**Background**

Makers of long ball screws for large machine tools need to finish the hardened, pre-grooved raceways of their shafts in one clamping. They need a CNC thread grinder with a long bed. It is a premium product, in which accuracy counts for more than price. We expect to sell 12 a year.

**Goals**

- Take shafts up to 6 m long, 40 to 250 mm in diameter and up to 1,200 kg.
- Grind up to 5.7 m of thread, right- or left-hand, with leads up to 40 mm.
- Hold the lead to grade 5 of the ball screw standard ISO 3408: 0.023 mm in any 300 mm.
- Finish one long screw in an eight-hour shift.
- Load a 6 m shaft level from an overhead crane.

**Constraints**

- Floor space is 12 m by 4 m, with the service doors shut and the operator's controls included.
- Mass is at most 30 t without work.
- Customers' wheels are 500 mm in diameter with a 305 mm bore, rated for 60 m/s, and are used down to 400 mm. Their chucks fit an A2-6 nose, and their centres have Morse 5 shanks.
- The supply is 400 V three-phase, at most 30 kW. Grinding oil at 6 bar, hydraulic oil at 50 bar and air at 6 bar come from units that stand apart.
- The shop is temperature-controlled, but the machine works in flooding oil, mist and abrasive grit.
- Nobody may reach the wheel before it stands still. The safety standard for grinding machines, ISO 16089, applies.
- The maker builds machine tools. A dozen machines a year don't repay special tooling for single parts.

**Design reasoning**

## What the thread asks of the axes

The steepest helix is a 40 mm lead on a 40 mm shaft: atan(40 / (π × 40)) = 17.7°. I give the wheel ±25° of tilt.

A worn wheel on the thinnest shaft puts the wheel axis 20 + 200 = 220 mm from the work axis. A new wheel on the thickest puts it at 125 + 250 = 375 mm. The infeed runs from 215 to 435 mm, which leaves 60 mm to withdraw from the largest work.

I allow 6.4 m of wheel travel and 6.8 m between centres, for run-in and some reserve. The work turns at up to 150 r/min. With a 40 mm lead that is 6 m/min along the bed, so the long axis gets the same top speed.

I assume a normal grinding force of about 300 N, still to be tested.

## The wheel travels, not the work

A travelling table must hold the shaft and both stocks, about 7.5 m, and move 5.7 m. That takes 13.2 m of floor, and we have 12. So the work stays in place and the wheelhead travels behind it.

A tall front bed carries the table. A low rear bed, bolted to it, carries the ways. Both are 9.1 m long: 6.4 m of travel, a 1.1 m carriage, 1.0 m for the closed bellows and two 0.3 m end hoods. They are ribbed boxes of GJL-300 iron with 28 mm walls. Filling the front bed's cells with concrete would damp it further, but 0.44 × 0.74 × 8.7 m is 2.9 m³, or 7 t, and takes the machine past 30 t.

## Moving 6.4 m without a joint

Profile rails of this length would be butted, and each joint could show in the thread. I use a scraped V way and a flat way under PTFE liners. About 3.2 t on 246,000 mm² of projected liner gives 0.13 N/mm².

An 80 × 20 ball screw drives the carriage: 18.6 N m × 5 × 2π / 0.02 m, at 82% efficiency, is 24 kN. Resting only on its ends, an 80 mm bar 6.8 m long sags 26 mm and whirls near 210 r/min, yet it must turn at 300. Two acetal cradles therefore run under it, drawn by a rope at half the nut's speed. No free length exceeds about 3.2 m, which cuts the sag to about a twentieth.

The control reads a scale on the bed and an encoder on the work spindle, so growth of the screw stays out of the lead. The screw's far bearings float 2 mm each way.

## A wheelhead that dresses where it stands

A dresser at the end of the bed would cost up to a minute's travel each way, and the wheel would have to tilt level each time. I put the wheel spindle on the face of a drum, and the dresser on a shelf inside it. The drum turns in an 860 mm journal, so wheel and diamond roller keep their relation at every angle.

The worm's lead angle is atan(4 / 56) = 4.1°, so it locks itself. Two spring-set clamps of 12 kN add 2 × 2 faces × 0.1 × 12 kN × 0.45 m = 2,200 N m. Hydraulic pressure only releases them.

The wheel motor lies to the right, behind the tailstock. Its round lantern has a radius of 192 mm and would strike the 130 mm barrel when a worn wheel nears the end of a thread. A flat at 146 mm on lantern and sleeve leaves 215 − 146 − 65 = 4 mm.

## Holding a shaft that bends

Between end supports 6 m apart, 300 N bends an 80 mm shaft by 3.3 mm. Six rests 1 m apart bring a single span down to 0.015 mm. Each has two bronze shoes, a disc 56 mm across and a bar 100 mm long, so they bridge a 40 mm pitch and bear on the lands. The lower shoe sits behind the work's axis, so the weight settles the shaft against the side shoe.

At 200 kg a rest, the slanting push on the lower shoe is about 2.1 kN. It acts up to 210 mm from the arm's 25 × 42 mm section: 60 N/mm², a fifth of the yield strength of its C45 steel.

A 6 m shaft grows 0.07 mm a kelvin. A spring of 2 kN keeps the tail centre in contact, and a cylinder draws it back. A spray pipe floods the whole length with oil to keep its temperature even.

## Opening six metres to the crane

Two single doors for a 6.2 m opening would reach 12.4 m when slid apart. Four telescoping doors clear 6,560 mm and stay within the enclosure. Their tops reach back over the work, so front and roof open together. A rope moves each outer door at half the speed of its inner door.

Each of these doors has a lock that frees it only at standstill. Their windows are 8 mm polycarbonate, with 4 mm glass on the inside against oil and grit.

## Making a dozen a year

Beds, table, carriage and wheelhead castings are poured round foam patterns, which spares large permanent patterns and needs no draft. Windows in the beds' soles let the core sand out. The ways are milled on a portal and then scraped.

The four like feed housings make 48 castings a year, so they get sand patterns with 1.2° of draft, as do the thrust brackets.

The bronze worm sector is milled on five axes, because a special hob wouldn't pay. Wheel shaft, work spindle, quill, worm and gears are nitriding steel; the fits that locate them are ground after hardening. The enclosure is laser-cut, folded sheet, mostly 2 mm thick, on a welded tube frame, and needs no dies.

Motors, ball screws, bearings, profile rails, scales, encoders, chuck, centres, bellows and switchgear are bought.

## Order of assembly

1. Level the front bed. Add the rear bed, gutter and table.
2. Lower in the long screw with its supports, then the lined carriage, hoods and bellows.
3. Build up infeed, tilt drum, spindle and dresser.
4. Align the headstock. Lower the frame over the beds.
5. Add rests, tailstock and cabinet, then wire and pipe.
6. Fit doors, roof and controls. The rear wall closes last, for access; only the cables of roof and doors follow.

## Check against the brief

- **Shaft length:** met; 6.8 m between centres.
- **Thread length:** met up to a helix angle of about 10°. On steeper threads of one hand, the motor tilts down into the tailstock's hose arm unless the thread ends about 180 mm before the shaft. A 6 m shaft then takes 5.6 m: missed by 0.1 m. The hose arm must move clear of the tilted motor, which means rerouting the quill's hoses.
- **Diameter:** met, with wheels down to 400 mm. The front of the start sensor on the wheel guard lies 130 + 65 = 195 mm from the wheel's axis, 5 mm behind the rim of a 400 mm wheel. If it sat 30 mm further forward, it would touch the thickest shafts, and thin ones with the steepest helix of one hand, with wheels below about 425 mm.
- **1,200 kg:** met on the rests, missed until they are up. The 2 kN spring balances 2 / tan 30° = 3.5 kN, about 350 kg, on the tail centre. The crane must hold heavier work until the rests are up. With such work the control also has the cylinder push the quill forward until then: 600 kg on the centre needs 600 × 9.81 × tan 30° = 3.4 kN, and 50 bar on the 40 mm piston adds 6.3 kN. If the supply fails, this push is lost. A valve on the cylinder must hold it then, and yet let the quill follow the shaft's growth during grinding; that circuit has to be worked out.
- **Lead and hand:** met; 17.7° needed, 25° available each way.
- **Lead accuracy:** to be tested. The scale's 3 µm a metre uses 0.9 µm of the 23. A 40 mm shaft is sixteen times softer than an 80 mm one, and needs lighter passes.
- **One screw a shift:** to be tested. With a 10 mm lead at 25 r/min, a pass takes 23 minutes. A new wheel can hold only 24 N m / 0.25 m = 96 N of tangential force continuously.
- **Level loading:** met; 6,560 mm clear.
- **Floor space:** met; 10.6 × 3.5 m with the pendant swung fully forward.
- **Mass:** met on the 23.5 t rating. The castings may bring it to 25.5 t, so it will be weighed.
- **Wheels, chucks and centres:** met for profiles up to 7 mm deep; 305 mm seat, A2-6 nose, Morse 5 sockets. At the end of its stroke the 136 mm diamond roller reaches 8 mm inside the rim of a 400 mm wheel, and its nose radius takes 1 mm of that. A 120 mm roller would end at the rim and miss the flanks, and a longer stroke would soon drive the dresser's arm into the spindle housing. Each further millimetre of profile ends the wheel's life 2 mm of diameter sooner. At 2,290 r/min a new wheel runs at 60 m/s.
- **Supplies:** met; rated at 25 kW, with the oil and air lines ending at one bulkhead.
- **Oil, mist and grit:** to be tested. Bellows and hoods cover the bed's ways and screw, and air seals the wheel, work and roller spindles. How long wipers, liners and seals last isn't shown; an endurance run in gritty oil must settle it before release.
- **Access and ISO 16089:** missed at the six service doors, whose keyed latches don't stay locked while the wheel runs down. Each needs a lock like the sliding doors', freed only at standstill, with an escape release inside that opens the keyed latch too. The rest is to be tested, above all the 12 s estimated for stopping the wheel, and whether the 6 mm guard with its 4 mm lid contains a burst.
- **Cost:** not costed.

Two tight places remain. The lantern passes the tailstock by only 4 mm. The door header should sag about 3 mm, which tips the doors back by about as much; their top rollers have 6 mm of room there.

Three things are still to be worked out, and the model doesn't have them: a hose arm clear of the tilted motor, the valve that holds the quill, and the locks of the service doors. No machine is released without them.

design.py (build123d, millimetres) builds the pieces and their assembly, and ends with product, the parts list, where each made piece names the folder of its shop programs. Its other words: bodies: what moves as one, the first standing still; joins: how the copies of a body hold; joints: a tree, each at 0 in the pose drawn; stops: copies that meet at the end of a range; couples: gears, screws, belts and cables; followers: pushed along until they touch; springs: their two ends; cables: drawn only; order: each copy with the way it comes from, and how far; show: about six seconds of the product at work; slings: cloth or cord fast to two bodies; yearly: how many are made in a year; spec: the ratings, loads, sizes and flows of such a product; drives: what moves each axis; tools: tool points with their payload; harnesses: wires and cables with their ends, holds and runs, cut to length. Part 1 of 10:

FILE: design.py
"""Long-bed CNC ball screw thread grinder: the work turns in place, the tilting wheelhead travels behind it."""
import math
from collections import defaultdict, namedtuple
from contextlib import contextmanager
from itertools import pairwise

from build123d import *


def row(count, pitch, middle=0):
    return [middle + (k - (count - 1) / 2) * pitch for k in range(count)]


def pair(half, middle=0):
    return [middle - half, middle + half]


# ---- Machine: x from the doors' meeting line, y back from the front skin, z up from the floor
LENGTH, DEPTH, HEIGHT = 10500, 2600, 2380
HALF = LENGTH / 2
WORK_Y, WORK_Z, CENTRE_HEIGHT = 700, 1380, 320  # work axis
WHEEL_X, WHEEL_Y = -1010, WORK_Y + 330
THREAD_START, THREAD_LENGTH = -2850, 6400
Z_RANGE = (THREAD_START - WHEEL_X, THREAD_START + THREAD_LENGTH - WHEEL_X)
X_RANGE, A_RANGE, Y_RANGE, W_RANGE = (-115, 105), (-25, 25), (-60, 20), (-25, 25)
PLAY, TIGHT, SPACER_PLAY, SPIGOT_PLAY = 0.04, 0.03, 0.1, 0.14  # running clearance and interference of machined fits; play of spacers and large spigots
BEARING_GRIP = 0.008  # interference of a ground k5 seat in an inner ring
NIP = 0.8  # gap under a bearing cap, so that its screws clamp the outer rings at any width tolerance
SHEET, THICK_SHEET, SLIT = 2, 3, 2
MID = SHEET / 2
LEAD_IN, RELIEF = 1, (4, 1.5)  # chamfer of a fit; width and depth of the groove behind a thread
ROOT_R, KEYWAY_R, KEY_CHAMFER = 1, 0.5, 0.6  # inside corners of shafts and of keyways
PAD, SPOT_FACE, DRAFT, SAND_STOCK = 5, 2, 1.2, 3  # castings: height of a pad, depth of a screw's seat, degrees of draft, stock to machine

# ---- Standard parts
PITCH = {4: 0.7, 5: 0.8, 6: 1, 8: 1.25, 10: 1.5, 12: 1.75, 16: 2, 20: 2.5, 24: 3}
CLEARANCE = {4: 4.5, 5: 5.5, 6: 6.6, 8: 9, 10: 11, 12: 13.5, 16: 17.5, 20: 22, 24: 26}
CAP_HEAD = {4: (7, 3), 5: (8.5, 4), 6: (10, 5), 8: (13, 6), 10: (16, 8), 12: (18, 10), 16: (24, 14), 20: (30, 17), 24: (36, 19)}  # ISO 4762: head, key
BUTTON_HEAD = {4: (7.6, 2.5), 5: (9.5, 3), 6: (10.5, 4), 8: (14, 5)}  # ISO 7380: head, key
Guide = namedtuple("Guide", "width height pitch screw sunk top block_width block_length gap holes")
GUIDE_25 = Guide(23, 22, 60, 6, 9, 36, 70, 84, 5.5, (57, 45))  # profile rail 25 with flange block
GUIDE_30 = Guide(28, 26, 400, 8, 12, 42, 90, 98, 6, (72, 52))  # profile rail 30 with flange block, drilled at five pitches
GUIDE_45 = Guide(45, 38, 105, 12, 17, 60, 120, 140, 9.5, (100, 80))  # profile rail 45 with flange block
Tap = namedtuple("Tap", "d pitch core")
METRIC = {d: Tap(d, pitch, round(d - pitch + 0.01, 1)) for d, pitch in PITCH.items()}
G_QUARTER, G_HALF, G_THREE_QUARTER = Tap(13.16, 1.337, 11.8), Tap(20.96, 1.814, 19.1), Tap(26.44, 1.814, 24.6)  # ISO 228 pipe threads
OIL_PORT, AIR_PORT, OIL_WAY, AIR_WAY, OIL_FITTING, AIR_FITTING, BANJO = Tap(10, 1, 9), METRIC[5], 8, 4.2, 18, 20, (17, 30)  # M10 x 1 and M5
SCALE_TAPE, SCALE_GAP, READ_HEAD, READ_HEAD_HOLES = (14, 0.7), 0.3, (36, 25, 90), 20  # inductive scale: width, height, length
READ_HEAD_TOP = SCALE_TAPE[1] + SCALE_GAP + READ_HEAD[1]
TIE_MOUNT, TIE_SLOT = (24, 16, 10), (6, 14)  # across the bundle, along it, high
COUPLING_LENGTH, ADAPTER_LENGTH, NIPPLE, PORT_DEPTH = 50, 18, (14, 5, 12), 12  # nipple: outside, bore, length
PORT_FITTINGS = {G_QUARTER: "Hose adapter", G_HALF: "Small coupling", G_THREE_QUARTER: "Large coupling"}
CHAIN_SIZES, CHAIN_WALL, CHAIN_END, CHAIN_TIE, CHAIN_SPARE = {"Large": (70, 48), "Small": (30, 32)}, 1.5, (40, 10), 50, 200  # end link: length, thickness
LINK_PITCH, LINK_GAP, LINK_PIVOT = 1.75, 3, 0.3  # energy chains: pitch and pivot in chain heights
GLIDE_X, GLIDE_GAP, GLIDE_RAMP = (-1650, -150), 5, (50, 15)  # shelf under the upper run, from the fixed tie
PLUG_REACH = {"M23": 64, "M17": 52, "M12": 40, "D-sub": 34, "RJ45": 22, "ring": 11, "pluggable": 10, "ferrule": 5}  # from a socket to the free cable
COOLANT_HOSE, CHUCK_HOSE, AIR_HOSE = ("black oil hose DN19", 26), ("black oil hose DN13", 20), ("blue PU hose 6x4", 6)
CLAMP_HOSE, QUILL_HOSE, BUS_CABLE = ("green hydraulic hose DN6", 14), ("black hydraulic hose DN5", 10), "Cat6 chain cable"
JET_HOSE = ("black PU hose 8x5", 8)

# ---- Materials and finishes
IRON, STEEL, PLATE, PANEL, STAINLESS = "cast iron GJL-300", "steel C45", "mild steel S235", "steel DC01", "stainless steel 304"
NITRIDING, DUCTILE, BRONZE = "nitriding steel 31CrMoV9", "ductile iron GJS-600", "bronze CuSn12"
WHITE, CREAM, DARK, BLACK, ORANGE = "#eceef2 paint", "#e6e4dc paint", "#34353a paint", "#1b1e24 paint", "#f28c0c paint"
BRIGHT, BLACKENED, RUBBER = "steel", "blackened steel", "black rubber"

# ---- Beds and table
BED_X, BED_HALF, BED_FOOT = 280, 4550, 75
BED_FACE, BED_TOE, TOE_TOP = 300, 270, 355
BED_WALL, RIB_PITCH, BED_CELLS = 28, 755, 12
OIL_CHANNEL, CROSS_DRAIN, END_DRAIN = 25, 200, (-20, 70)  # depth, width, reach from the table's end
BED_SPLIT, BED_TOP, LEDGE_Y, LEDGE_TOP, BED_FLANGE = 800, 900, 920, 165, 60
REAR_BED_Y, DECK, WAY_TOP, WAY_LIP = (960, 2100), 480, 560, 525
VEE_Y, VEE_HALF, VEE_APEX, FLAT_Y, FLAT_HALF, LIP_Y = 1120, 90, 495, 1930, 70, (1005, 2025)
TROUGH_HALF, TROUGH_FLOOR = 150, 360
TABLE_HALF, TABLE_Y, TABLE_TOP = 4300, (360, 780), WORK_Z - CENTRE_HEIGHT
SLOT_YS, SLOT_THROAT, SLOT_ROOM, SLOT_LIP, SLOT_FLOOR = (470, 670), 22, 38, 21.5, 38  # T-slot 22 to DIN 650
SLEEPERS, SLEEPER_WIDTH, SLEEPER_LENGTH, SLEEPER_TOP, SLEEPER_PAD = ((-4195, -60), (4355, 5)), 110, 560, 100, 260
WEDGE_YS, WEDGE_STATIONS, WEDGE_PITCH = (720, 1040, 2000), 7, 1500  # under the ribs of the front bed, the V way and the rear wall
REAR_WEDGE_XS = row(WEDGE_STATIONS - 1, 1720)
JACK, JACK_AT, JACK_LENGTH, JACK_HEAD = Tap(30, 2, 28), (355, 50), 45, (46, 19)  # levelling screw in a sleeper's pad; head: flats, height
ANCHOR_BESIDE, ANCHOR_INSET, ANCHOR_POCKET = 130, 40, (90, 80, 62)  # foundation bolts M20, each by a wedge; pocket: wide, deep, high
ANCHOR_XS = [x + math.copysign(ANCHOR_BESIDE, x) for x in REAR_WEDGE_XS]
DRIP_LEDGE, DRIP_LIP, VEE_DRAIN = (14, 40), (25, 8), 16  # on the front bed: reach, height; on the rear bed: reach, gap over the rim below
GUTTER_TOPS, TRAY_TOP = (600, 390), 430
GUTTER_FLOOR, TRAY_FLOOR, END_PLATE, DRAIN_D, DRAIN_WALL, DRAINS = 260, 300, 15, 76, 3, ((880, 297), (1500, TROUGH_FLOOR + 30))
TRAYS = 4  # lengths of gutter, chain tray and splash apron
TRAY_REAR, TRAY_RIM, DRIP_EDGE, TIE_RAIL = DEPTH - 80, TRAY_FLOOR + 50, (95, 12), (30, 15)  # drip edge: reach, fall; tie rail: height, length past its ties
TRAY_LENGTH = 2 * BED_HALF / TRAYS
TRAY_XS, TRAY_SCREW_XS = row(TRAYS, TRAY_LENGTH, BED_X), pair(TRAY_LENGTH / 4)
BED_DOWEL_X, TABLE_BOLT_YS, TABLE_BOLT_SUNK = 5 * RIB_PITCH, (TABLE_Y[0] + 28, TABLE_Y[1] - 28), 105
SPRAY_X, SPRAY_AT, SPRAY_D, SPRAY_WALL, SPRAY_CLIP_DROP = (-2950, 4550), (340, 1066), 27, 2, 40
JET_D, JET_PITCH, JETS = 2.5, 200, 33
BULKHEAD_AT, BULKHEAD = (BED_X + BED_HALF - 50, 2310, TRAY_FLOOR + THICK_SHEET / 2), (50, 406, 50)
BULKHEAD_PORTS = {"chuck": (-140, G_HALF), "headstock air": (-109, G_QUARTER), "spray": (-74, G_THREE_QUARTER), "quill back": (-39, G_QUARTER), "quill forward": (-13, G_QUARTER),
                  "left clamp": (50, G_QUARTER), "right clamp": (76, G_QUARTER), "wheel air": (102, G_QUARTER), "wheel": (137, G_THREE_QUARTER)}
HEADSTOCK_LANE, CABLE_LANE, HOSE_LANE, TRAY_TIES = 2200, 2345, 2455, row(2 * TRAYS, TRAY_LENGTH / 2, BED_X)  # in the chain tray
TIE_RAILS = {(HEADSTOCK_LANE, 0): -16, (HEADSTOCK_LANE, TRAYS): -16, (CABLE_LANE, 1): -22, (HOSE_LANE, TRAYS): 24}  # lane and first tie: offset
TRAY_DRAIN, TRAY_BUNDLE_Z = (BULKHEAD_AT[0] - 700, 2280), TRAY_FLOOR + 22

# ---- Z axis
Z_SCREW_Y, Z_SCREW_Z, Z_SHOULDER, Z_SCREW_LENGTH, Z_SCREW_D, Z_LEAD = 1500, 480, -3050, 6800, 80, 20
Z_BEARING, Z_LOCKNUT, Z_COUPLING = (60, 120, 20), (60, 88, 26), (92, 100, 40, 40)
BRACKET_Z, BRACKET_FOOT, BRACKET_BOLTS, Z_COUPLING_AT, Z_LANTERN_END = (-50, 15), 35, 68, -182, -245
BRACKET_HALF, BRACKET_FOOT_HALF, BRACKET_HEEL, THRUST_FLANGE, THRUST_BORE, LANTERN_FLANGE = 90, 140, -100, (166, 20), 102, (150, 22)
LANTERN_BARREL, GEARED_RECESS, KEY_HOLE, KEY_HOLES = 136, 12, 24, [(33, z) for z in pair(30, Z_COUPLING_AT + 50)]  # the holes reach the coupling's screws
FLANGE_CORNER, END_CAP_RECESS, LANTERN_STOCK, LANTERN_FILLET = 12, 25, 4, 5
BRACKET_DRAIN_X, BRACKET_DRAIN_MOUTH = 60, (13, 55)
LANTERN_SEAT = (170, *pair(2.5, BRACKET_Z[0] - THRUST_FLANGE[1] - 2.5))  # turned behind the flange's corners: diameter, from, to
Nut = namedtuple("Nut", "screw body flange flats thick length circle angles")
Z_NUT = Nut(80, 125, 165, 130, 25, 220, 145, (-45, -15, 15, 45))  # DIN 69051 form B
Z_NUT_HOUSING = (200, 145, 95, 90)  # width, length, axis to mounting face, axis to back
NUT_OIL_HOLE, NUT_OIL_AT, NUT_SEAL, NUT_SEAL_SEAT = 4, 35, (5, 1.5), 1.2  # oil way to the flange, and its length; O-ring: bore, cord; depth of its seat
GEARED_FLANGE, GEARED_SPIGOT, GEARED_CIRCLE, GEARED_SHAFT = 142, 130, 165, (40, 110)  # planetary square 142
GEARED_SOCKETS = [(-106, y, -300) for y in pair(25)]
STOP_BLOCK, BUFFER_D, BUFFER_LENGTH, BUFFER_HEIGHT, LUG_HALF = (100, 55, 40), 40, 30, 32, 25
Z_LUG_Y, Z_NUT_BOLTS = 1750, (45, 170)
Z_FLOAT = 2  # room of the far bearings each way; the screw grows 0.08 a kelvin
END_CAP_SPIGOT = -2 * (Z_BEARING[2] + Z_FLOAT) - NIP
SLED, RUNWAY_HALF, CRADLE = (70, 6, 75), 60, (25, 100)  # sled: width, thickness, height of its ends; cradle: thickness, height
SLED_X, SLED_SPAN = WHEEL_X + sum(Z_RANGE) / 4, Z_SCREW_LENGTH - THREAD_LENGTH / 2 - 2 * (SLED[1] + CRADLE[0] + BRACKET_Z[1])
SLED_SHEAVE_D, SLED_SHEAVE_SPAN, SLED_ROPE_Z = 50, 3400, (Z_SCREW_Z - Z_NUT_HOUSING[3] - TROUGH_FLOOR) / 2
COVER_Y, COVER_HALF, COVER_Z, COVER_FLANGE = sum(LIP_Y) / 2, 632, (DECK + 5, 655), (440, 32)  # bellows over both ways and the screw; flange: half width, height
FOLDS, FOLD_DEPTH, COVER_CLOTH, COVER_FRAME, GLIDE_EVERY = 100, 40, 1, 3, 10
HOOD_LENGTH, HOOD_HALF, HOOD_FOOT, HOOD_FRAME, HOOD_ENTRY = 300, 535, 35, 6, (170, 1780)  # fixed hoods at the bed's ends; entry: from the end, y
COVER_ENDS = pair(BED_HALF - HOOD_LENGTH, BED_X)
Z_SCALE_Y, Z_SCALE_LENGTH, SCALE_BRACKET = 1830, 6520, (100, 10, 44)  # bracket: legs, wall, width

# ---- Carriage and X axis
CARRIAGE_HALF, CARRIAGE_Y, CARRIAGE_Z = 550, (890, 2130), (580, 760)
LINER_WIDTH, LINER, KEEPER, WIPER, CARRIAGE_COVER = 62, 2, 25, 8, 3
LINER_UP_FLANK, OIL_HOLE_XS, OIL_HOLE, OIL_GROOVE = 57, row(3, 360), 5, (300, 6, 1)  # groove: length, width, depth
CARRIAGE_WALL, CHANNEL_HALF, CHANNEL_START, X_DATUM = 22, 115, 1305, (20, 8)
SLIPPER_APEX = VEE_APEX + LINER * math.sqrt(2)
SLIPPER = [(14, SLIPPER_APEX + 14), (CARRIAGE_Z[0] - SLIPPER_APEX, CARRIAGE_Z[0])]  # half of the ridge that runs in the V
GALLERIES = ((VEE_Y, VEE_APEX + LINER_UP_FLANK * math.sqrt(2)), (Z_SCREW_Y + Z_NUT.circle / 2, CARRIAGE_Z[0] + CARRIAGE_WALL / 2), (FLAT_Y, WAY_TOP + 24))
GALLERY_INLET_Z, END_WALL_HOLE = 715, 13  # the oil holes down the end wall lie so far behind its face
SCALE_GROOVE_Y, SCALE_GROOVE = 1800, 10  # leads the read head's cable up behind the bellows' frame, where it is bedded in sealant
LUBRICATOR_AT, LUBRICATOR, OIL_OUTLET_X, OIL_OUTLETS = (507, 1930, CARRIAGE_Z[1]), (80, 200, 150), 24, row(6, 22, 85)
X_SCALE_AT, X_SCALE_LENGTH = (-205, 800), 320
CARRIAGE_EYES = [(x, y) for x in pair(CARRIAGE_HALF - 45) for y in pair(260, sum(CARRIAGE_Y) / 2)]
CHAIN_SHELF, CHAIN_SHELF_Z, CHAIN_PLATE, MAST_AT, MAST_TOP = 140, 890, 10, (CARRIAGE_HALF + 70, (CABLE_LANE + HOSE_LANE) / 2), 1900
X_RAIL_X, X_RAIL_Y, X_RAIL_HOLES, RAIL_45_END = 350, 1520, 11, 22.5
X_SHOULDER, X_SCREW_Z, X_SCREW_LENGTH, X_NUT_Y, FEED_LEAD = 1980, 740, 520, 1710, 5
X_NUT, X_NUT_HOUSING, X_LUG = Nut(40, 63, 93, 70, 14, 90, 78, (-45, -15, 15, 45)), (110, 70, 80, 45), (205, 1520)
HOOD_REACH = (270, 235)
SLIDE_HALF, SLIDE_Y, SLIDE_Z, X_BLOCK_YS = 450, (15, 990), (-560, -510), (160, 830)  # sole of the swivel housing, from the wheel centre

# ---- Feed unit of X, A, Y and W, along z from the screw's shoulder
FEED_HALF, FEED_LENGTH, FEED_FOOT, FEED_FOOT_HALF, FEED_CAP = 70, 150, 25, 105, 12
FEED_ROOM, FEED_WEB, FEED_WINDOW, SERVO_RECESS = 80, (52, -42), (50, -122, -58, 11), 7
FEED_BEARING, FEED_LOCKNUT, FEED_COUPLING = (25, 62, 15), (25, 40, 16), (56, 60, 22, 20)
FEED_END, FEED_THREAD = (-85, (20, -50), (FEED_BEARING[0] + BEARING_GRIP, 0)), Tap(25, 1.5, 23.5)  # stub and journal
SERVO_FLANGE, SERVO_SPIGOT, SERVO_CIRCLE, SERVO_SHAFT, SERVO_LENGTH, TILT_SERVO_LENGTH = 130, 110, 145, (22, 55), 145, 180  # servo 130

# ---- Wheelhead, from the wheel centre
RING_D, RING_Y, CARRIER_D, CARRIER_FACE = 970, (240, 540), 900, 200
JOURNAL_D, JOURNAL_PLAY, DRUM_BORE, SHELF_Z, SHELF_Y, SHELF_D = 860, 0.18, 770, -230, (330, 630), 750
RETAINER_D, RETAINER, END_FLOAT, CLAMP_ANGLES = 940, 30, 0.08, (-122, 122)
WORM_MODULE, WORM_D, WORM_HALF, WORM_SHOULDER, WORM_REACH = 4, 56, 60, -230, 410
SECTOR_TEETH, SECTOR_SHOWN, SECTOR_WIDTH, SECTOR_BORE, SECTOR_BACKLASH = 200, 36, 40, 620, 0.25
WORM_Y, WORM_Z = SHELF_Y[1] + SECTOR_WIDTH / 2, -(WORM_MODULE * SECTOR_TEETH + WORM_D) / 2
WORM_BEARING = (25, 52, 15)  # 6205
WORM_SEAT, WORM_PASSAGE = WORM_BEARING[1] - TIGHT / 2, WORM_BEARING[1] - 8  # M7
WORM_BRACKET_Z, WORM_GUARD_Y, WORM_GUARD, WORM_GUARD_X, WORM_GUARD_R = (-3, 27), 690, 3, (-200, 145), (310, 415)
BATH_HALF, BATH_Y, BATH_Z, BATH_WALL, BATH_END = WORM_HALF + 12, pair(30, WORM_Y), (WORM_Z - 44, WORM_Z - 22), 8, 20  # inside; the worm's thread dips 10 into it
SECTOR_D, THROAT_R = WORM_MODULE * (SECTOR_TEETH + 4), WORM_D / 2 - WORM_MODULE

# ---- Wheel spindle, along its axis from the middle of the wheel
WHEEL_D, WHEEL_BORE, WHEEL_WIDTH, HUB_D, HUB_PILOT, HUB_Z = 500, 305, 25, 365, 230, (-36, 34)
WHEEL_CHEEK, FLANGE_FACE, HUB_FACE = WHEEL_WIDTH / 2 + 0.5, -53, -10  # over the blotters
FLANGE_CIRCLE, BORE_RELIEF = 280, (WHEEL_BORE + 10, 1.5)  # both cheeks stand off the edge of the wheel's bore: diameter, depth
WEIGHT_CIRCLE, WEIGHT_GROOVE, WEIGHT_HEIGHT, WEIGHT_GATE = 324, (22, 28, 8), 16, 29  # dovetail groove: mouth, floor, depth
NOSE_THREAD, NOSE_END, SHAFT_SHOULDER, SHAFT_END, HUB_NUT = Tap(36, 2, 34), -62, 336, 392, (75, 6, 55, 22)  # nut: collar, its height, flats, height
PURGE_Z, LABYRINTH, SPINDLE_THREAD = 64, 4, Tap(70, 2, 68)
NOSE_GROOVES = (PURGE_Z - 10, PURGE_Z)
NOSE_D, NOSE_Z, NOSE_TAPER = 65, (-33, 37), 1 / 5
SPINDLE_BEARING, SPINDLE_LOCKNUT, STACK_Z = (70, 110, 20), (70, 92, 24), (70, 310)  # 7014
SPACER_LENGTH = STACK_Z[1] - STACK_Z[0] - 4 * SPINDLE_BEARING[2]  # both spacers are ground together
SLEEVE_D, SLEEVE_Z, SLEEVE_FLANGE_D, SLEEVE_FLANGE_Z, SPINDLE_CAP = 150, (60, 340), 350, (280, 305), 12
BARREL_D, BARREL_START, SPINDLE_FOOT, SPINDLE_FOOT_HALF = 210, 46, 30, 170
LANTERN_D, MOTOR_FACE, MOTOR_D, MOTOR_BODY, MOTOR_LENGTH = 384, 480, 258, 220, 430
LANTERN_WALL, LANTERN_PAD = 20, 190
LANTERN_FLAT = 146  # toward the work, on lantern and sleeve: with X right forward they pass the tailstock's barrel by 4
FAN_TERMINALS = (MOTOR_D / 2 + 26, 35, MOTOR_BODY + 60)  # gland of the fan's own terminal box
MOTOR_SPIGOT, MOTOR_CIRCLE, MOTOR_SHAFT, WHEEL_COUPLING = 130, 165, (38, 80), (80, 80, 38, 38)  # IEC 132 B14
GUARD_X, GUARD_PLATE, GUARD_LID, GUARD_TOP, GUARD_FRONT, GUARD_BROW, GUARD_REACH = (-70, 40), 6, 4, 330, -238, 165, 292
GUARD_PILLARS = ((-215, 305), (245, 285), (245, -245), (-85, -272))
SENSOR_AT, SENSOR_D, SENSOR_LENGTH = (-130, 85), 110, 50  # its front stays behind the rim of a wheel of 400
POST_X, MANIFOLD_Z, MANIFOLD_X, MANIFOLD_D, VALVE_LENGTH = 570, 425, (400, 700), 54, 80
POST_D, MANIFOLD_BORE, MANIFOLD_FLAT, MANIFOLD_PORT, INLET_AT, INLET_SEAT = 20, 22, (3, 40), 20, POST_X - MANIFOLD_X[0], 22
VALVE_MIDDLE, VALVE_NECK, VALVE_BALL, VALVE_BORE, VALVE_STEM, VALVE_PIN, VALVE_TURN = 38, (30, 34), 32, 17, 10, (4, 10), 90  # pin: diameter, arm
PIPE_CLAMP, PIPE_CLAMP_PLATE, PIPE_CLAMP_Z = (50, 36, 30), 3, 275  # DIN 3015 group 3
PIPE_D, PIPE_WALL, PIPE_BEND, PIPE_Y, NOZZLE_TOP = 21, 2, 60, GUARD_FRONT - PIPE_CLAMP_PLATE - PIPE_CLAMP[1] // 2, 205
NOZZLE_D, JET_BALL, JET_BALL_Z, JET_SPOUT, JET_SWING = 30, 24, -30, (13, 9, 45), 30  # spout: outside, bore, length
PIPE_START, PIPE_END, POST_THREAD = MANIFOLD_X[0] - VALVE_LENGTH + 18, NOZZLE_TOP - 15, METRIC[12]
BRIDGE_X, BRIDGE_Y, BRIDGE_Z, BRIDGE, GROMMET, GROMMET_XS = (-720, -160, 60), (450, 570), (490, 572), 8, 20, (-675, -570, -480, -420)
BRIDGE_TIES = (-220, -280)

# ---- Dresser, from the wheel centre
DRESSER_BASE_HALF, DRESSER_BASE_Y, DRESSER_DECK = 190, (420, 1160), -190
Y_RAIL_X, Y_RAIL_Y, Y_BLOCK_YS, Y_SHOULDER, Y_NUT_Y = 150, 790, (700, 925), 1010, 930
DRESSER_RAIL_HOLES, DRESSER_RAIL, DRESSER_SCREW_LENGTH, DRESSER_PLATE = 7, 400, 290, 25
DRESSER_NUT, DRESSER_NUT_HOUSING = Nut(32, 50, 80, 62, 12, 65, 65, (-45, 0, 45)), (90, 50, 50, 35)
DRESSER_STACK = FEED_HALF + DRESSER_NUT_HOUSING[2]  # from a deck to the slide that runs over it
Y_SLIDE_Z, Y_SLIDE_Y, UPRIGHT_Y = DRESSER_DECK + DRESSER_STACK, (565, 970), (840, 870)
W_SHOULDER, W_SCREW_Z, W_RAIL_X, W_RAIL_HALF, W_BLOCK_X, W_NUT_X = -230, 120, 30, 85, 45, -50
ROLLER_Y, ROLLER_D, ROLLER_SPINDLE_D, ROLLER_SPINDLE_X, ARM_X = 320, 136, 72, (30, 230), (90, 170)  # the roller reaches 8 inside the rim of a wheel of 400
ROLLER_SOCKET = (ROLLER_SPINDLE_D / 2 + 12, 0, ROLLER_SPINDLE_X[1] - 20)
ROLLER_PURGE, DRESSER_JET_Z, DRESSER_TAP_X = (0, ROLLER_SPINDLE_D / 2 + 12, ROLLER_SPINDLE_X[1] - 25), -110, MANIFOLD_X[0] + 90
HOSE_HOLE, AIR_HOLE_AT, JET_HOLE_AT, TEE_BRANCH, TEE_HEIGHT = 16, (205, 260), (290, 215), (19, 24, -45), 40  # through the carrier's face; branch: reach, height, angle
RAIL_RIB, RAIL_DATUM, UPRIGHT_TOP = 40, 4, W_SCREW_Z + 120
ARM_SLIT = [(ROLLER_Y + y, z) for y, z in ((0, -2), (70, -2), (70, 60), (66, 60), (66, 2), (0, 2))]

# ---- Work
WORK_START, WORK_LENGTH, WORK_D, WORK_JOURNAL, WORK_LEAD, CENTRE_HOLE = -3060, 6800, 80, (50, 140), 40, 10
MORSE_D, MORSE_TAPER, MORSE_LENGTH, CENTRE_REACH = 44.399, 0.0526, 129.5, 126  # Morse 5
CENTRE_THREAD, CENTRE_THREAD_Z, CENTRE_NUT = Tap(48, 1.5, 46.5), (6, 27), (75, 23)  # DIN 807; nut: flats, height

# ---- Headstock, from the flange face of the spindle nose
NOSE_X = WORK_START + CENTRE_HOLE - CENTRE_REACH - 14
A2_TAPER, A2_HEIGHT, A2_FLANGE, A2_CIRCLE, A2_BUTTON = 106.375, 14, 165, 133.4, 19.05  # spindle nose A2-6
HEADSTOCK_X, HEADSTOCK_FOOT_X, STOCK_FOOT, TONGUE, SLOT_NUT, GEAR_COVER = (-560, -45), (-640, 15), 45, 16, 35, 24
WORK_BEARING, WORK_LOCKNUT, FRONT_PAIR, REAR_PAIR = (100, 150, 24), (100, 130, 26), (-103, -55), (-448, -400)  # 7020
GEAR_MODULE, GEAR_TEETH, PINION_TEETH, BACKLASH, GEAR_Z = 3, 120, 30, 0.08, (-520, -478)
PINION_Y = -GEAR_MODULE * (GEAR_TEETH + PINION_TEETH) / 2
GEAR_KEY, GEAR_KEY_Z, PINION_KEY = (28, 16, 63), -484, (12, 8, 45)  # DIN 6885
SPINDLE_TAIL, ENCODER, ENCODER_RING, CHUCK_D, CHUCK_LENGTH = (60, -650), (150, 45), 84, 250, 95
HEADSTOCK_FRONT, HEADSTOCK_TOP, HEADSTOCK_CAP, HEADSTOCK_CAP_D, GEAR_ROOM, PINION_ROOM, HEADSTOCK_BORE = -330, 220, 12, 220, 384, 140, 138
TAIL_SEAL, BUTTON_DEPTH, MORSE_DEPTH, SPINDLE_THREAD_END = (60, 80, 8), 8, MORSE_LENGTH + 6, GEAR_Z[0] - 28
GEAR_KEYWAY, PINION_KEYWAY = (10, 6.4), (5, 3.3)  # DIN 6885: depth in shaft and hub
PINION_Z, PINION_HUB, PINION_SCREW_Z = (GEARED_SHAFT[1] - 50, GEARED_SHAFT[1]), (68, 24), 48
HEADSTOCK_WALL, UNION_LENGTH, NUT_NOTCH = 24, 110, SLOT_NUT + 0.2
UNION_REACH = HEADSTOCK_X[0] - GEAR_COVER - SPINDLE_TAIL[1] + UNION_LENGTH
HEADSTOCK_GROOVES, WORK_THREAD, UNION_THREAD = (HEADSTOCK_X[1] - LABYRINTH, HEADSTOCK_X[1] + HEADSTOCK_CAP / 2), Tap(100, 2, 98), 20

# ---- Tailstock, from the face of the quill
QUILL_X = WORK_START + WORK_LENGTH - CENTRE_HOLE + CENTRE_REACH + 2 * PLAY
TAILSTOCK_X, TAILSTOCK_FOOT_X, TAIL_BARREL, TAIL_CAP, TAIL_BACK_OFF = (70, 520), (15, 575), 130, 30, 80
QUILL_D, QUILL_LENGTH, QUILL_RANGE, QUILL_PIN = 80, 300, (-5, 45), 230
QUILL_DRAIN, BARREL_DRAIN = (6, 150), (24, 158)  # diameter, place
QUILL_RELIEF = [(28, -25), (28, -32), (14, -40), (0, -42.5)]  # half of the groove under the quill, which leaves it two lands at 45 degrees
QUILL_PAD_XS, QUILL_PAD, PAD_BOSS, PAD_PLUG = (110, 275), (24.5, 10), 44, 16  # pad: diameter, thickness; plug: length
PAD_SPRING_D, PAD_SPRING_WIRE, PAD_SPRING_COILS, PAD_SPRING_FREE, PAD_SPRING = 24, 4.5, 4, 41, 34
PAD_BOSS_TOP = (QUILL_D - PLAY) / 2 + QUILL_PAD[1] + PAD_SPRING + PAD_PLUG + SPOT_FACE
ROD_END = QUILL_LENGTH - TAILSTOCK_X[1] - TAIL_CAP
TAILSTOCK_FRONT, QUILL_WIPER, QUILL_SLOT, ROD_THREAD, ROD_SCREWED = -290, (80, 90, 7), (12, 8), Tap(14, 1.5, 12.5), 22
SPRING_WIRE, SPRING_D, SPRING_COILS, SPRING_FREE = 10, 76, 11, 282
HOSE_ARM, HOSE_ARM_Y, HOSE_ARM_Z, QUILL_PORT_Y, QUILL_PORT_ZS, SADDLE_XS = 10, 845, 540, -62, (30, 150), (4350, 1500)

# ---- Steady rests, from the work axis
REST_XS, REST_HALF, REST_PARK = row(6, 1000, WORK_START + WORK_LENGTH / 2), 90, -2930
REST_PIVOT, REST_PIN, REST_ARM, ARM_HEEL, LOWER_SCREW_Z = (-185, -160), (16, 70), 25, -205, -235
ARM_HALF = REST_ARM / 2 + 0.15
REST_FRONT, REST_FACE, REST_NECK, REST_SLOT = -305, -160, -235, -262
REST_SCREW, SIDE_SCREW, LOWER_SCREW, SCREW_NOSE = Tap(24, 2, 22), 230, 125, (20, 20, 5)  # nose: diameter, length, radius
SHOE_D, SHOE, SHOE_R, SHOE_SOCKET = 56, 8, 1, (10, 14)  # both shoes bridge the longest pitch of 48, and bear on the lands of the thread
LOWER_SHOE_D, LOWER_SHOE_LENGTH, LOWER_SHOE_Y, LOWER_SHOE_GRIP = 16, 100, 18, 37  # its arc stays 10 to 24 degrees behind the axis, and seats work of 30 to 300 on the side shoe
LOWER_SHOE_Z = -math.sqrt(((WORK_D + LOWER_SHOE_D) / 2 + PLAY) ** 2 - LOWER_SHOE_Y ** 2)
REST_REAR, REST_KNOB, REST_LOCKNUT, REST_CHEEK = -70, (50, 25), (40, 12), 25

# ---- Enclosure skin
CORNER_R, CORNER_X, CORNER_Y, OPENING = 60, 5020, 330, 3400
ROOF, BAND_Z, STRIPE_Z = HEIGHT - SHEET, HEIGHT - SHEET - CORNER_R, (1712, 1897)  # above BAND_Z the front is bevelled at 45 degrees
SILL_TOP, SILL_CREASE, SILL_BOTTOM, SILL_NOSE, SILL = 1265, 1195, 1000, -40, 4
APRON_Z, APRON_SCREW_Z, APRON_SCREWS, APRON_PITCH = (760, 1005), 988, 10, 467
SKIRT_X, SKIRT_Z, SKIRT_TAB_X, SKIRT_TAB_Z = 4255, (60, 843), 4180, 310
END_PANEL_Z, REAR_PANEL_Z, REAR_CORNER_Z = 680, 370, 470
PANEL_LAP, REAR_SCREW_ZS = 14, (520, 1400, 2280)
POST_COVER, POST_COVER_Z, POST_COVER_SCREW_ZS = (38, 75, 55), (420, 2250), (600, 1500, 1800)  # half crown, half width, depth
END_SCREW_ZS, FRONT_SCREW_ZS, SKIRT_SCREW_ZS = (900, 1590, 2280), (1350, 1790, 2230), (380, 700)
EXTRACTOR_XS, EXTRACTOR_Y, EXTRACTOR = pair(1955, BED_X), 1700, (540, 440, 85)
LAMP_AT, LAMP_POLE, LAMP_D, LAMP_HEIGHT = (4920, 150), 310, 64, 490

# ---- Enclosure frame
TUBE, FLAT_TUBE, TUBE_WALL, BEAM_WALL, HEADER_WALL, BAY = 60, 40, 3, 4, 5, 1144
FRAME_END, FRAME_TOP, LEG_END = HALF - SHEET - TUBE, ROOF - TUBE, 150
FRONT_RAIL_Z = FRAME_TOP - TUBE
POST_XS = [TUBE / 2 - FRAME_END, *row(7, BAY), FRAME_END - TUBE / 2]
REAR_POST_Y, FRONT_POST_Y = DEPTH - SHEET - TUBE / 2, SHEET + FLAT_TUBE / 2
FRONT_POST_XS = (OPENING + SHEET + TUBE / 2, CORNER_X - SHEET - TUBE / 2)
HEADER_Y, HEADER_HEIGHT, BEAM_Y, BEAM_Z, APRON_RAIL_Z, HANGER_END = (1025, 1125), 200, (42, 202), (1110, 1210), 1000, 320
BRACKET_XS, BRACKET_PLATE, BEARER_START = row(6, 1560), 10, HEADER_Y[0] + 8 + TUBE
PORTAL_BEAM, CHORD_HALF = (120, TUBE, 8), POST_XS[-2] - TUBE / 2  # width, height, wall
PAN_YS, PAN_Z, PAN_SUMP, PAN_DRAIN_Y = ((10, 2160), (10, 2530)), (450, 620, END_PANEL_Z + TUBE - 2, APRON_RAIL_Z - 40), 150, 600  # heights: floor, inner rim, outer rim, front screen

# ---- Sliding doors
DOOR_WIDTH, DOOR_TRAVEL, DOOR_REACH, DOOR_BOTTOM, DOOR_KNEE, DOOR_TUCK, DOOR_BEVEL, DOOR_RIB = 1760, 3280, 997, 1235, 1350, 15, 50, 45
Door = namedtuple("Door", "name edge y top travel trim")
INNER_DOOR, OUTER_DOOR = Door("inner", 0, 140, 2210, DOOR_TRAVEL, DOOR_WIDTH), Door("outer", 1717, 55, 2280, DOOR_TRAVEL / 2, 1640)
WINDOW_WIDTH, WINDOW_Z, PANE, PANE_LAP, TRIM_Z, TRIM = 1330, (1462, 2003), 8, 25, 2065, (3, 20)
WINDOW = (WINDOW_WIDTH, WINDOW_Z[1] - WINDOW_Z[0])
HANDLE_X, HANDLE_Z, HANDLE_LENGTH = 42, 1750, 470
TRACK, TRACK_Y, DOOR_BAR, ROLLER_SPAN = (10, 25), 41, (12, 45), 1520
DOOR_WHEEL, TOP_ROLLER, CHANNEL = 48, 32, (22, 45, 3)
TRACK_GROOVE, DOOR_HOOK, HOOK_PLAY, DOOR_LIFT = (4, 6, 16), 20, 1.5, 6.5  # groove: depth, from and to what height
GLASS, DOOR_GAP, DOOR_WIPER, SMALL_BUFFER = 4, 12, (3, 36, 0.5), (20, 40)  # wiper: thickness, width, clearance
DOOR_AXLE = (DOOR_TUCK + SHEET + DOOR_BAR[0], BEAM_Z[1] + TRACK[1] + DOOR_WHEEL / 2)  # on the back of the lower bar
ROPE, ROPE_Y, SHEAVE_D, SHEAVE_SPAN, ROPE_LUG = 2, 120, 32, DOOR_WIDTH - 30, (6, 14)  # lug: thickness, width

# ---- Hinged leaves: width, height, height of the middle
END_LEAF, END_DOOR_YS, END_WINDOW = (598, 900, 1640), (1270, 1620), (270, 620)
REAR_LEAF, REAR_LEAF_X, SERVICE_BAYS = (600, 1300, 1600), -480, (2, 6)
CABINET_LEAF, MULLION, CABINET_Z, CABINET_DEPTH = (740, 1400, 1525), 100, (800, 2250), 420
CABINET_X, CABINET_HALF = sum(POST_XS[:2]) / 2, (POST_XS[1] - POST_XS[0] - TUBE) / 2
LEAF_DEPTH, LEAF_LAP, LEAF_SWING, HINGE_OFFSET, LATCH_INSET, LATCH_PLATE = 14, 20, 177.5, 9, 45, (36, 130)
DOORWAY_R, GASKET_SQUEEZE, LATCH_SQUARE, KNUCKLE, KNUCKLES = 70, 2, 8, (10, 5, 50), 17  # knuckle: outside, pin, length

# ---- Pendant rail and cable trough
PENDANT_RAIL_X, PENDANT_RAIL_Z, PENDANT_RAIL_HOLES, STRIP = 335, 608, 18, 12
PENDANT_RAIL = PENDANT_RAIL_HOLES * GUIDE_30.pitch
UPPER_STRIP_Z, LOWER_STRIP_Z = (590, 720), (387, 467)
BLOCK_FACE = BED_FACE - STRIP - GUIDE_30.top
CABLE_TROUGHS, CABLE_TROUGH, CABLE_TROUGH_Y, CABLE_TROUGH_Z = 3, 2220, 170, (92, 330, 378)  # folded in three lengths
TROUGH_BACK = 85

# ---- Pendant
PENDANT_X, TROLLEY_HALF, TROLLEY_Z, TROLLEY_PLATE, TROLLEY_BLOCK_X, ROLLER_BAR_Z = 1220, 162, (420, 665), 15, 112, (460, 480)
ARM_TUBE, ARM_PATH = (150, 120, 4), ((BLOCK_FACE - TROLLEY_PLATE, 530), (-55, 530), (-495, 680), (-495, 1140))
ARM_PIECES = ("Arm root", "Arm slope", "Arm column")
SUPPORT_ROLLER_Y = BED_FACE - STRIP - TOP_ROLLER / 2 - PLAY
SWIVEL_PLATE, SWIVEL_HALF, SWIVEL_HEIGHT, PENDANT_TURN = 10, 85, 120, -40
PENDANT_CASE, PANEL_WIDTH, CNC_PANEL_Z, MACHINE_PANEL_Z, BEZEL = (725, 160, 600), 590, (264, 500), (106, 262), 6
STOP_AT, OVERRIDES_AT = (-222, 26), ((122, 20), (204, 20))
CASE_TIE_AT = (150, 30)

# ---- Handwheel box
BOX_X, BOX_HALF, BOX_Y, BOX_Z, HANGER_PLATE = -436, 225, (-260, -54), (688, 943, 1190), 6
DESK_TOP_Y, DESK_FRONT_Z, BOX_CHIN_Z, DIAL_X, DIAL_Y, DIAL_D = -108, 1018, 745, 125, -35, 76
DIAL_TICKS, OVERRIDE_STEPS, TICK = 100, 13, (0.5, 0.3)  # tick: width, depth
BOX_LAP, HANGER_Z, HANGER_Y = 60, BOX_Z[0] + 14, 110

# ---- Interlocks, lights and cable ways
LOCK_NOSE, LOCK_BODY, LOCK_BOLT, SWITCH_HOLE, SWITCH_LENGTH, SWITCH_INSET = Tap(24, 1.5, 22.5), (36, 95), 12, 12, 35, 25
LOCK_HEAD, LOCK_INSET, LOCK_STRIKE = 20, 190, (28, 19)  # reading head; from the door's leading edge; strike: diameter, length
CABLE_CHANNEL, CABLE_CHANNEL_Z, WORK_LIGHT, WORK_LIGHT_XS = (65, 36, 3), FRAME_TOP - HEADER_HEIGHT + 10, (1200, 60, 15), pair(1700)
TROUGH_LANE, TROUGH_TIES, BEAM_OUTLET_X, BOX_INLET_Z = BLOCK_FACE - TROLLEY_PLATE / 2, (-650, PENDANT_RAIL_X), -690, 727
BED_CABLE_HOLE, BED_CABLE_AT = 60, (-3250, 550, 230)  # through the front bed's left end, and out of its toe
CHANNEL_FORKS = (-4920, -2200, -400, 1400, 4700)
STUD_LENGTH, STUD_NUT, STRAP_DROP, STRAP_INSET, STRAP_SAG = 15, 6, 375, 100, 170  # earth studs, and the straps of the cabinet's doors

# ---- Cabinet, on its mounting plate: x to the right as seen through the doors, y up from the floor, z out of the plate
MOUNTING_HALF, MOUNTING_YS, MOUNTING_STAND, MOUNTING_FOOT = 775, (960, 2190), 30, 40
TOP_HAT, TOP_HAT_XS, TOP_HAT_YS = (35, 27, 7.5, 1), (-80, 680), (1200, 1500)  # rail to EN 60715: width, crown, height, wall
DUCT, DUCT_START, DUCT_YS, DUCT_FINGERS = (60, 80, 800), -100, (1050, 1350, 1650), (0, 80, 160, 230, 600, 685, 790)
RISER_X, DUCT_FORKS = DUCT_START + DUCT[2] + DUCT[0] / 2, (300, 680)
Unit = namedtuple("Unit", "rail xs width height depth")
RAIL_UNITS = {"Isolator": Unit(0, [0], 70, 90, 70), "Drive breaker": Unit(0, [90], 54, 90, 75), "Line contactor": Unit(0, [170, 250], 55, 114, 130),
              "Supply breaker": Unit(0, [330], 54, 90, 75), "Motor starter": Unit(0, [395, 455], 45, 150, 100), "Terminal strip": Unit(0, [545], 100, 70, 72),
              "Earth bar": Unit(0, [635], 70, 70, 60), "Safety relay": Unit(1, [-40], 67.5, 100, 115), "Bus module": Unit(1, [60], 120, 100, 75),
              "Board carrier": Unit(1, [330], 350, 120, 22), "Fan breaker": Unit(1, [535], 45, 90, 75), "Power supply": Unit(1, [600], 70, 124, 125)}
DRIVE_Y, DRIVE_HEIGHT, DRIVE_DEPTH, DRIVE_WIDTH, DRIVE_LUG = 1910, 380, 270, 100, 25
LINE_X, LINE_WIDTH, FILTER_Y, FILTER = -190, 150, 1350, (110, 300, 160)
DRIVE_XS = row(5, -DRIVE_WIDTH, LINE_X - (LINE_WIDTH + 5 * DRIVE_WIDTH) / 2)  # Z and C, wheel, X and A, Y and W, roller
DRIVE_BAR, DRIVE_BAR_Y, PLATE_EARTH_AT = (490, 20, 32), 1610, (DRIVE_XS[-1] - 20, 1450)  # earth bar under the drives: length, height, depth
VENT, VENT_AT, SHELL_EARTH_AT = 223, (CABINET_LEAF[0] / 2, -480), (890, 140)  # the vent lies low in one leaf, and high in the other, which hangs upside down
FAN_LOOP, FAN_CABLE = (1700, 1325), 5.6  # heights of the fan cable's clips on wall and leaf; its diameter
ENTRY_HOLE, ENTRIES = 50, {"chain": (DRIVE_XS[3], 110), "bed": (DRIVE_XS[0], 110), "mains": (RISER_X - 100, 60), "front": (RISER_X, 60)}


def guard_loop(k):
    """Both channels of the safety circuit, into and out of its contact number k."""
    return f"A{k}", f"A{k + 1}", f"B{k}", f"B{k + 1}"


# ---- Interface board: the nets of the plugs along its lower and its upper edge
BOARD, BOARD_POST, BOARD_HOLE, BOARD_HOLES, PLUG_PITCH, PLUG_GAPS = (340, 110, 1.6), 8, 4, [(x, y) for x in row(4, 108) for y in pair(36)], 3.81, (10.5, 4.5)
RELAYS = ("OIL_PUMP", "UNLOCK", "CLAMPS", "QUILL_BACK", "QUILL_FORWARD", "COOLANT")
LOWER_PLUGS = {"safety": ("CONTROL", "0V", "A0", "A1", "A11", "B0", "B1", "B11", "RESET", "SAFE", "OPEN", "DO_UNLOCK"), "pendant": ("CONTROL", "0V", *guard_loop(0), "RESET"),
               "inputs": ("CONTROL", "0V", "START", "OIL_LEVEL", "OIL_PRESSURE", "READY", "SAFE"), "outputs": ("RED", "YELLOW", "GREEN", "EXTRACT", *("OPEN" if net == "UNLOCK" else "DO_" + net for net in RELAYS)),
               "starter 1": ("EXTRACT", "0V"), "starter 2": ("EXTRACT", "0V"), "units": (*RELAYS[2:], "0V", "CONTROL", "READY"), "fan": ("LOADS", "0V"), "supply": ("+24V", "+24V", "0V", "0V")}
UPPER_PLUGS = {"start sensor": ("CONTROL", "0V", "START"), "lubricator": ("OIL_PUMP", "0V", "CONTROL", "OIL_LEVEL", "OIL_PRESSURE"), "lamp": ("RED", "YELLOW", "GREEN", "0V"),
               **{f"lock {k}": (*guard_loop(k), "UNLOCK", "0V") for k in range(1, 5)}, **{f"switch {k}": guard_loop(4 + k) for k in range(1, 7)},
               "light 1": ("LOADS", "0V"), "light 2": ("LOADS", "0V")}
PLUGS = LOWER_PLUGS | UPPER_PLUGS
SAFE_LINES = [f"{line}_{channel}" for line in ("STOP", "SLOW", "STILL") for channel in "AB"]  # between the safety relay and the drives


def plug_place(name):
    """The middle of a plug's mouth on the interface board."""
    edge = LOWER_PLUGS if name in LOWER_PLUGS else UPPER_PLUGS
    widths, k = [len(nets) * PLUG_PITCH + PLUG_GAPS[edge is UPPER_PLUGS] for nets in edge.values()], list(edge).index(name)
    return sum(widths[:k]) + (widths[k] - sum(widths)) / 2, BOARD[1] / 2 * (1 if edge is UPPER_PLUGS else -1)


def plug_reference(name):
    return f"J{list(PLUGS).index(name) + 1}"


# ======== Features ========
RIGHT, LEFT, BACK, FRONT, UP, DOWN = (1, 0, 0), (-1, 0, 0), (0, 1, 0), (0, -1, 0), (0, 0, 1), (0, 0, -1)
SIDES = (-1, 1)
ADD, CUT = Mode.ADD, Mode.SUBTRACT
ALONG_X = Location(Plane.YZ)  # lays a piece's own z along the machine's x


def across(axis, at):
    """The sketch plane across an axis. Its coordinates are (y, z) across X, (x, z) across Y and (x, y) across Z."""
    return {"X": Plane.YZ.offset(at), "Y": Plane.XZ.offset(-at), "Z": Plane.XY.offset(at)}[axis]


def outline(corners):
    """A sketch through corners (u, v) or (u, v, radius)."""
    points = [c[:2] for c in corners]
    if sum(a[0] * b[1] - b[0] * a[1] for a, b in zip(points, points[1:] + points[:1])) < 0:
        points.reverse()
    with BuildSketch() as sketch:
        Polygon(*points, align=None)
        for radius in sorted({c[2] for c in corners if len(c) > 2 and c[2]}):
            spots = [c[:2] for c in corners if c[2:] == (radius,)]
            fillet([v for v in sketch.vertices() if any(math.dist((v.X, v.Y), s) < 1e-4 for s in spots)], radius)
    return sketch.sketch


def rectangle(u0, u1, v0, v1, radius=0):
    return [(u0, v0, radius), (u1, v0, radius), (u1, v1, radius), (u0, v1, radius)]

def symmetric(half, middle=0):
    """The corners of a section, from those of its half at positive u."""
    return [(middle + c[0], *c[1:]) for c in half] + [(middle - c[0], *c[1:]) for c in reversed(half) if c[0]]


def octagon(size, corner):
    return symmetric([(size / 2 - corner, -size / 2), (size / 2, corner - size / 2), (size / 2, size / 2 - corner), (size / 2 - corner, size / 2)])


def polar(radius, angle):
    return radius * math.cos(math.radians(angle)), radius * math.sin(math.radians(angle))


def hexagon(flats):
    return [polar(flats / math.sqrt(3), 60 * k) for k in range(6)]


def prism(axis, section, start, end, mode=ADD):
    """Extrudes a section (corners or a sketch) along an axis."""
    sketch = outline(section) if isinstance(section, list) else section
    extrude(across(axis, min(start, end)) * sketch, abs(end - start), dir={"X": RIGHT, "Y": BACK, "Z": UP}[axis], mode=mode)


def block(x0, x1, y0, y1, z0, z1, mode=ADD):
    with Locations((min(x0, x1), min(y0, y1), min(z0, z1))):
        Box(abs(x1 - x0), abs(y1 - y0), abs(z1 - z0), align=Align.MIN, mode=mode)


def boss(axis, diameter, start, end, at=((0, 0),), mode=ADD):
    with BuildSketch() as sketch:
        with Locations(*at):
            Circle(diameter / 2)
    prism(axis, sketch.sketch, start, end, mode)


def bore(axis, diameter, start, end, at=((0, 0),)):
    boss(axis, diameter, start, end, at, CUT)


def turned(profile, mode=ADD, axis="Z"):
    """Revolves a closed profile of (diameter, place along the axis[, radius])."""
    sketch = outline([(p[0] / 2, *p[1:]) for p in profile])
    revolve(Plane.XZ * sketch if axis == "Z" else sketch, Axis.Z if axis == "Z" else Axis.Y, mode=mode)


def steps(start, *lands, hole=0):
    """The profile of a stepped shaft from start; each land is (diameter, where it ends)."""
    profile = [(hole, start)]
    for diameter, end in lands:
        profile += [(diameter, start), (diameter, end)]
        start = end
    return profile + [(hole, start)]


def eased(profile, size=LEAD_IN, root=0):
    """A turned profile with a chamfer on each square outer corner that has room for it, and the radius root in each inner one. A corner's own radius stays."""
    spots = [Vector(p[0] / 2, p[1]) for p in profile]
    sense = math.copysign(1, sum(a.cross(b).Z for a, b in zip(spots, spots[1:] + spots[:1])))
    corners = []
    for corner, before, spot, after in zip(profile, spots[-1:] + spots, spots, spots[1:] + spots[:1]):
        legs = (before - spot, after - spot)
        turn, plain = sense * legs[1].normalized().cross(legs[0].normalized()).Z, len(corner) == 2 and corner[0]
        if plain and turn > 0.9 and min(leg.length for leg in legs) > 2.2 * size:
            corners += [(2 * end.X, end.Y) for end in (spot + leg.normalized() * size for leg in legs)]
        else:
            corners.append((*corner, root) if plain and turn < -0.9 else corner)
    return corners


def fitting_bore(axis, diameter, mouth, floor, at=(0, 0)):
    """A fitting bore with a lead-in at its mouth."""
    inward = math.copysign(1, floor - mouth) * (-1 if axis == "Y" else 1)
    depth = abs(floor - mouth)
    tool = revolved([(0, 0), (diameter + 2 * LEAD_IN, 0), (diameter, inward * LEAD_IN), (diameter, inward * depth), (0, inward * depth)])
    repeat(tool, [Location(across(axis, mouth)) * Pos(*at)])


def drafted(section, parting, end):
    """Extrudes a section along z from the parting of a sand mould, with draft."""
    extrude(Plane.XY.offset(parting) * outline(section), end - parting, taper=DRAFT)


def machined_foot(inner, outer, sole, thickness, ends):
    """Cuts the sole of a sand casting at y = sole, and the ledge for the screws at each side."""
    block(*pair(outer), sole - thickness, sole, *ends, CUT)
    for side in SIDES:
        block(side * inner, side * outer, sole + thickness, sole + 2 * thickness, *ends, CUT)


def fold(axis, path, start, end, thickness=SHEET):
    """Sheet bent along its mid-line path. A corner's third number is its inside radius, else that is one thickness (1.5 in plate)."""
    ways = [(Vector(*b[:2]) - Vector(*a[:2])).normalized() for a, b in zip(path, path[1:])]
    faces = {-1: [], 1: []}
    for corner, before, after in zip(path, ways[:1] + ways, ways + ways[-1:]):
        inside = corner[2] if len(corner) > 2 else thickness * (1.5 if thickness >= 6 else 1)
        mitre = Vector(-before.Y - after.Y, before.X + after.X) / (1 + before.dot(after))
        turn = before.cross(after).Z
        for side, face in faces.items():
            spot = Vector(*corner[:2]) + mitre * (side * thickness / 2)
            face.append((spot.X, spot.Y, 0 if abs(turn) < 1e-9 else inside + thickness * (side * turn < 0)))
    prism(axis, faces[-1] + faces[1][::-1], start, end)


def repeat(feature, places, mode=CUT):
    with Locations(*places):
        add(feature, mode=mode)


def grid(xs, ys, zs):
    return [(x, y, z) for x in xs for y in ys for z in zs]


def bolt_circle(diameter, count, z, start=0):
    return [(*polar(diameter / 2, start + 360 * k / count), z) for k in range(count)]


def ticks(centre, radius, length, angles):
    """Engraves radial lines, inward from a radius, in a face that looks along z."""
    width, depth = TICK
    repeat(extruded("Z", rectangle(radius - length, radius, *pair(width / 2)), -depth, 0), [Pos(*centre) * Rot(0, 0, angle) for angle in angles])


def tie_slots(bridges, width, start, end, gap=TIE_SLOT[0]):
    """A pair of slots through z for each cable tie round a bundle that runs along x."""
    slot = extruded("Z", rectangle(*pair(TIE_SLOT[1] / 2), *pair(gap / 2), 2), start, end)
    repeat(slot, [(x, side, 0) for x, y in bridges for side in pair(width / 2, y)])


# ======== Parts list and fitting list ========
Screw = namedtuple("Screw", "seat d length grip sunk through into")
Drilling = namedtuple("Drilling", "mouth d depth tap tapped counterbore sunk reamed", defaults=(None, 0, 0, 0, False))
PIECES, PLACES, BODIES, DRILLINGS = {}, defaultdict(list), defaultdict(list, frame=[]), defaultdict(dict)
SCREWS, JOINS, JOINTS, STOPS, COUPLES, FOLLOWERS, DRIVES, SPRINGS, SLINGS, CABLES, HARNESSES, ORDER = ([] for _ in range(12))
BENCHES, CHAINS = [ORDER], {}


def made(material, finish, **more):
    """Enters make_<piece> in the parts list as a piece that the shop makes."""
    def enter(maker):
        folder = maker.__name__.removeprefix("make_")
        PIECES[folder.replace("_", " ").capitalize()] = {"folder": folder, "material": material, "finish": finish, **more}
        return maker
    return enter


def bought(name, finish=BRIGHT, material="steel", **more):
    """Enters make_<piece> in the parts list as a bought piece."""
    def enter(maker):
        piece = maker.__name__.removeprefix("make_").replace("_", " ").capitalize()
        threads = more.pop("threads", []) + tapped_holes(piece)
        PIECES[piece] = {"bought": name, "material": material, "finish": finish, **more, **({"threads": threads} if threads else {})}
        return maker
    return enter


def thread(male, diameter, pitch, start, end, **more):
    """A thread between two points, or between two places on the piece's z axis."""
    start, end = ([0, 0, p] if isinstance(p, (int, float)) else list(p) for p in (start, end))
    return {"male": male, "d": diameter, "pitch": pitch, "from": start, "to": end, **more}


def datum(origin, z_way, y_way):
    return Location(Plane(origin, x_dir=Vector(y_way).cross(Vector(z_way)), z_dir=z_way))


def point(frame, local=(0, 0, 0)):
    return [round(v, 4) + 0 for v in (frame * Pos(*local)).position]


def way(frame, local=UP):
    return [round(v, 6) + 0 for v in (frame * Pos(*local)).position - frame.position]


def place(piece, body, *frames):
    """Places copies of a piece on a body, and gives their names."""
    first = len(PLACES[piece]) + 1
    PLACES[piece] += frames
    names = [f"{piece}-{first + k}" for k in range(len(frames))]
    BODIES[body] += names
    return names
